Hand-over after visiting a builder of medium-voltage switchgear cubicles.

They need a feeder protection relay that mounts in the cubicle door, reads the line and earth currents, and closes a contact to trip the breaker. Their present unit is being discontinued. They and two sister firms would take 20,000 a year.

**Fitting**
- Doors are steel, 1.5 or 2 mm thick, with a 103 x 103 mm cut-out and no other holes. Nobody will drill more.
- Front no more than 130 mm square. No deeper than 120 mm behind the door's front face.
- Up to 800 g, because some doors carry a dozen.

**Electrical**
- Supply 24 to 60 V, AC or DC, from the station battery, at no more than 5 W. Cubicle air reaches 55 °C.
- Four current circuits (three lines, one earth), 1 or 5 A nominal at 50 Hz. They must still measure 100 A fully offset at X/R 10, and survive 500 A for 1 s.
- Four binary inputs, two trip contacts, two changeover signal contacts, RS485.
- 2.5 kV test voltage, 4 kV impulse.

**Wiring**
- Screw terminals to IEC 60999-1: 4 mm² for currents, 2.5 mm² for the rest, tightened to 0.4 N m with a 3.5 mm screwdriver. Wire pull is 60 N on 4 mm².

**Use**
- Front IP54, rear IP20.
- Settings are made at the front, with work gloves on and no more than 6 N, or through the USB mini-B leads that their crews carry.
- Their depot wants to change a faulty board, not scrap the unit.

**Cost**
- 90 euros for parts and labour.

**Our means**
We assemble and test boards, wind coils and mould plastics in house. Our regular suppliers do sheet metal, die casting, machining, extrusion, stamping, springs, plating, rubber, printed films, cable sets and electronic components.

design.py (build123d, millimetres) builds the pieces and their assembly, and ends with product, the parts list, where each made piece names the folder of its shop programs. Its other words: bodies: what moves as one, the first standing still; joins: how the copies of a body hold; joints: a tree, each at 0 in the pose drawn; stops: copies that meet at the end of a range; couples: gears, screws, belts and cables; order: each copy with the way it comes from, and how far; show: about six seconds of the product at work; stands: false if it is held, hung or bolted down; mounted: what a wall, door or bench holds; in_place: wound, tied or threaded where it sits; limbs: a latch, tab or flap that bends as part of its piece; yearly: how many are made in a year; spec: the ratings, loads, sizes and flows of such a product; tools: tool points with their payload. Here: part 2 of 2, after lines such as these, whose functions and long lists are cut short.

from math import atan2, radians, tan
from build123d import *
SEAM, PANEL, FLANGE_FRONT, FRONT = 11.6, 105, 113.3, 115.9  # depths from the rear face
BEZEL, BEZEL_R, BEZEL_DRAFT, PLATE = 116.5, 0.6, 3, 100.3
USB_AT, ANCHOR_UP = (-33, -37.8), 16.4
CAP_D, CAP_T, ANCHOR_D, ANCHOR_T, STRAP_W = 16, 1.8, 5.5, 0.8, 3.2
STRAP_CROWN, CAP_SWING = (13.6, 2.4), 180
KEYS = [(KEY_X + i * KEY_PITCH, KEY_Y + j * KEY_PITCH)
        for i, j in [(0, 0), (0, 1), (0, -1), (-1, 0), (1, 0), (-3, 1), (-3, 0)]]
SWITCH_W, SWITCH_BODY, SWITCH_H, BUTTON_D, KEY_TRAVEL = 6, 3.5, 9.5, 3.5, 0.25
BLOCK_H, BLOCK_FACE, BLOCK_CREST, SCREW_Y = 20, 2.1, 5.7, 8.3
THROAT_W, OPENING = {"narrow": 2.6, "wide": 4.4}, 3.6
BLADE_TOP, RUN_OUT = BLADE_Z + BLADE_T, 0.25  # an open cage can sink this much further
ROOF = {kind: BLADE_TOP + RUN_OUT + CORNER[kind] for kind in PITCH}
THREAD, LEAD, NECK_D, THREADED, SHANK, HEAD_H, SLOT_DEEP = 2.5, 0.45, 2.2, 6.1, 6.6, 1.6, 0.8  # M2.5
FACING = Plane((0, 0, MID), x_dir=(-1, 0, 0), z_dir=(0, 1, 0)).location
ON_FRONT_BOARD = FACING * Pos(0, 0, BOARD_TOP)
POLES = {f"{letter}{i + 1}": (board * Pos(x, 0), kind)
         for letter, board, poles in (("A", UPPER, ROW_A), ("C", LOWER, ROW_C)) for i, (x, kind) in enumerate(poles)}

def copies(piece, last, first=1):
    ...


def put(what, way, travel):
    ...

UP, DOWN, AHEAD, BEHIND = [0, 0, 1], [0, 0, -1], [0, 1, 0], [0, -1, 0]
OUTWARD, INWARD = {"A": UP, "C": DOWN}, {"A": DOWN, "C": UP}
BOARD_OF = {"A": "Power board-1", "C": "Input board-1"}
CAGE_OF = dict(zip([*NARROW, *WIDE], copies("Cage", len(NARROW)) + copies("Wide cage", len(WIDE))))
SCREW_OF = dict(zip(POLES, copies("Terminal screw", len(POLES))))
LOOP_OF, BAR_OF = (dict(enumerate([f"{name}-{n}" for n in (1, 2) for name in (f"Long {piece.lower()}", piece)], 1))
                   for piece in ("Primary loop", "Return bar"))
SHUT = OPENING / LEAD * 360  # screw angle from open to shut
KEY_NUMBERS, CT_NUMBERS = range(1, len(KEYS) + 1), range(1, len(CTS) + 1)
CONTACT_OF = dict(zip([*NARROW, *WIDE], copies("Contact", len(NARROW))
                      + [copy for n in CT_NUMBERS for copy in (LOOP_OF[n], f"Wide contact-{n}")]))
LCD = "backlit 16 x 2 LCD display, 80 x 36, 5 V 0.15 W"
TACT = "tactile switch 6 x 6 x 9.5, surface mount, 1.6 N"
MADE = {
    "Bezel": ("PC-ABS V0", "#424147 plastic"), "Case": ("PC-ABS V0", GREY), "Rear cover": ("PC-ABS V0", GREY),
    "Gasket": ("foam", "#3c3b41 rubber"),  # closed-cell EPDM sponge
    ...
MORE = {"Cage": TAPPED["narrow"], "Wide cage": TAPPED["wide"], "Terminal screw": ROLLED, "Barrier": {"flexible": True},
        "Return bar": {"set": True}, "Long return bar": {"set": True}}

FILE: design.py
def row_steps(letter):
    poles = [name for name in POLES if name[0] == letter]
    return [*[{"group": f"clamp {p}", "steps": [{"put": [CAGE_OF[p]]}, put([SCREW_OF[p]], OUTWARD[letter], 5)]} for p in poles],
            {"group": f"row {letter}", "steps": [
                {"put": [f"Terminal housing {letter}-1"]},
                put([f"@clamp {p}" for p in poles], INWARD[letter], 20),
                put([CONTACT_OF[p] for p in poles], AHEAD, 10)]}]


def ct_steps(n):
    return [{"group": f"toroid {n}", "steps": [{"put": [f"CT core-{n}"]}, {"put": [f"CT winding-{n}"], "in_place": "wound"}]},
            {"group": f"CT {n}", "steps": [
                {"put": copies("CT pin", 2 * n, 2 * n - 1)}, put([f"CT cup-{n}"], UP, 25),  # moulded round its pins
                put([f"@toroid {n}"], UP, 25), {"put": [f"CT potting-{n}"], "in_place": "poured"}]}]


product = {
    "name": "Panel-mount feeder protection relay",
    "yearly": 20000,
    "pieces": {
        **{name: {"folder": name.lower().replace(" ", "_"), "material": material, "finish": finish, **MORE.get(name, {})}
           for name, (material, finish) in MADE.items()},
        "Display": {"bought": LCD, "material": "glass-filled epoxy board", "finish": "black", "grams": 18},
        "Display screen": {"bought": LCD, "material": "glass", "finish": "blue, lit", "grams": 15},
        "Switch": {"bought": TACT, "material": "pa6", "finish": "black plastic", "grams": 0.25},
        "Switch button": {"bought": TACT, "material": "pom", "finish": "grey plastic", "grams": 0.09},
        "Display header": {"bought": "pin header 1x16, 2.54 mm pitch, straight", "material": "brass", "finish": "black plastic", "grams": 1},
        "Card header": {"bought": "pin header 2x8, 2.54 mm pitch, angled", "material": "brass", "finish": "black plastic", "grams": 1.3},
        "Card socket": {"bought": "board-to-board socket strip, 16 ways, 2.54 mm pitch", "material": "phosphor bronze",
                        "finish": "black plastic", "grams": 0.7},
        "Spacer": {"bought": "shoulder spacer 5 x 3, bore 2.3, collar 3.1 x 1.4, nylon", "material": "pa6", "finish": "white plastic", "grams": 0.05},
        "Display screw": {"bought": "TAPPING 2.2x13"},
        "Board screw": {"bought": "TAPPING 2.2x9.5"},
    },
    "bodies": {
        "frame": ["Bezel-1"],
        **{f"key {n}": [f"Key-{n}", f"Switch button-{n}"] for n in KEY_NUMBERS},
        **{f"screw {p}": [SCREW_OF[p]] for p in POLES},
        **{f"cage {p}": [CAGE_OF[p]] for p in POLES},
    },
    "joins": [
        ["Case-1", "Bezel-1", "snap"], ["Rear cover-1", "Case-1", "snap"], ["USB cap-1", "Bezel-1", "snap"],
        ["Gasket-1", "Bezel-1", "glue"], ["Overlay-1", "Bezel-1", "glue"],  # both are adhesive-backed
        ["Display pane-1", "Overlay-1", "glue"], *[[clip, "Case-1", "snap"] for clip in copies("Panel clip", 2)],
        ["Display header-1", "Display-1", "solder"],
        *[[part, "Front board-1", "solder"] for part in ["Display header-1", *copies("Card socket", 2), *copies("Switch", len(KEYS))]],
        *[[f"Key-{n}", f"Switch button-{n}", "press"] for n in KEY_NUMBERS],
        ["Card header-1", "Power board-1", "solder"], ["Card header-2", "Input board-1", "solder"],
        *[[f"Card header-{n}", f"Card socket-{n}", "press"] for n in (1, 2)],  # sprung plug contacts
        *[[CONTACT_OF[p], f"Terminal housing {p[0]}-1", "press"] for p in POLES],  # the rear cover shuts the housing in
        *[[CONTACT_OF[p], BOARD_OF[p[0]], "solder"] for p in POLES],
        *[[f"CT {a}-{n}", f"CT {b}-{n}", "glue"] for n in CT_NUMBERS
          for a, b in (("winding", "core"), ("potting", "winding"), ("potting", "cup"))],
        *[[f"CT cup-{n}", "Input board-1", "glue"] for n in CT_NUMBERS],
        # A line CT's current passes only crimped joints; the board's solder just holds the strips
        *[[BAR_OF[n], leg, "crimp"] for n in CT_NUMBERS for leg in (LOOP_OF[n], f"Wide contact-{n}")],
        *[[pin, other, how] for n in CT_NUMBERS for pin in copies("CT pin", 2 * n, 2 * n - 1)
          for other, how in ((f"CT cup-{n}", "overmould"), (f"CT winding-{n}", "solder"), ("Input board-1", "solder"))],
        *[[pin, other, how] for coil, last in (("Primary", 2), ("Secondary", 4)) for pin in copies("Coil pin", last, last - 1)
          for other, how in (("Bobbin-1", "overmould"), (f"{coil} winding-1", "solder"), ("Power board-1", "solder"))],
        ["Primary winding-1", "Bobbin-1", "glue"], ["Barrier-1", "Primary winding-1", "glue"],
        ["Secondary winding-1", "Barrier-1", "glue"], ["Ferrite core-1", "Ferrite core-2", "glue"],
        ["Ferrite core-1", "Bobbin-1", "glue"],
    ],
    "joints": [
        *[{"name": f"key {n}", "type": "slide", "on": "frame", "moves": f"key {n}", "axis": BEHIND, "range": [0, KEY_TRAVEL],
           "at": (ON_FRONT_BOARD * Pos(*at, SWITCH_H)).position} for n, at in zip(KEY_NUMBERS, KEYS)],
        *[{"name": f"screw {p}", "type": "hinge", "on": "frame", "moves": f"screw {p}", "axis": INWARD[p[0]], "range": [-RUN_OUT / LEAD * 360, SHUT],
           "at": (at * Pos(0, SCREW_Y, BLADE_TOP + SHANK)).position} for p, (at, _) in POLES.items()],
        *[{"name": f"cage {p}", "type": "slide", "on": "frame", "moves": f"cage {p}", "axis": OUTWARD[p[0]], "range": [-RUN_OUT, OPENING],
           "at": (at * Pos(0, SCREW_Y, ROOF[kind])).position} for p, (at, kind) in POLES.items()],
    ],
    "limbs": [{"name": "cap strap", "of": "USB cap-1", "box": [[-CAP_D, -CAP_D, -5], [CAP_D, STRAP_CROWN[0], 5]],
               "at": (FACING * Pos(*USB_AT, FRONT) * Pos(0, *STRAP_CROWN)).position, "axis": [1, 0, 0], "range": [0, CAP_SWING]}],
    "couples": [{"follows": f"cage {p}", "drive": f"screw {p}", "ratio": LEAD / 360, "between": [CAGE_OF[p], SCREW_OF[p]]} for p in POLES],
    "stops": [{"joint": f"cage {p}", "at": at, "between": [CAGE_OF[p], CONTACT_OF[p]]} for p in POLES for at in (-RUN_OUT, OPENING)],
    "order": [
        *row_steps("A"), *row_steps("C"), *[step for n in CT_NUMBERS for step in ct_steps(n)],
        {"group": "flyback", "steps": [
            {"put": copies("Coil pin", 4)}, put(["Bobbin-1"], UP, 10),  # moulded round its pins
            *[{"put": [layer], "in_place": "wound"} for layer in ("Primary winding-1", "Barrier-1", "Secondary winding-1")],
            put(["Ferrite core-1"], [1, 0, 0], 15), put(["Ferrite core-2"], [-1, 0, 0], 15)]},
        {"group": "power card", "steps": [{"put": ["Power board-1"]}, put(["@flyback", "@row A", "Card header-1"], UP, 10)]},
        {"group": "input card", "steps": [
            {"put": ["Input board-1"]}, put(["@row C", "Card header-2"], DOWN, 35),
            put([f"@CT {n}" for n in CT_NUMBERS], UP, 35), put(list(BAR_OF.values()), UP, 10)]},
        {"group": "front card", "steps": [
            {"put": ["Front board-1"]}, *[put([f"Switch-{n}", f"Switch button-{n}"], AHEAD, 10) for n in KEY_NUMBERS],
            put(copies("Card socket", 2), BEHIND, 10), put(["Display header-1", *copies("Spacer", 4)], AHEAD, 10),
            put(["Display-1", "Display screen-1"], AHEAD, 15), put(copies("Key", len(KEYS)), AHEAD, 10)]},
        {"put": ["Bezel-1"]}, put(["Display pane-1"], AHEAD, 10), put(["Overlay-1"], AHEAD, 10), put(["USB cap-1"], AHEAD, 15),
        put(["Light guide-1"], BEHIND, 30), put(["@front card"], BEHIND, 30),
        put([*copies("Display screw", 4), *copies("Board screw", 3)], BEHIND, 25), put(["Gasket-1"], BEHIND, 25),
        put(["Case-1"], BEHIND, 25), put(["@power card"], BEHIND, 100), put(["@input card"], BEHIND, 100),
        put(["Rear cover-1"], BEHIND, 25), put(copies("Panel clip", 2), BEHIND, 115),
    ],
    "show": [
        *[{"move": {f"screw {p}": SHUT for p in POLES if p[0] == letter}, "seconds": 1.5} for letter in "CA"],
        {"light": True, "seconds": 1},
        *[{"move": {f"key {n}": to}, "seconds": 0.3} for n in (3, 1) for to in (KEY_TRAVEL, 0)],
        {"move": {"cap strap": CAP_SWING / 2}, "seconds": 1},
    ],
    "stands": False,
    "mounted": ["Bezel-1"],  # the installer pushes the two clips on behind the panel
    "spec": {"size": [BEZEL, 119.3, BEZEL], "volts": 60, "amps": 5, "hz": 50, "ka": 0.5, "bil_kv": 4, "watts": 3, "watts_lost": 3,
             "cooling": "AN", "ip": 20, "grams": 700,  # IP20 behind the panel; the front is sealed
             "mates": [["Case-1", "panel cut-out 103 x 103"]],
             "swap": {"pull": AHEAD, "grip": "Bezel-1", "release": "panel clips", "live": False, "tools": True},
             "work": [{"drive": "screw A1", "by": "hand", "out": "cage A1", "travel": OPENING, "newtons": 800}],
             "loads": [*[{"joint": f"screw {p}", "newton_metres": 0.4} for p in ("A1", "C5")],  # IEC 60999-1 torque and wire pull
                       {"on": "Terminal housing C-1", "newtons": 60, "way": BEHIND}]},
}
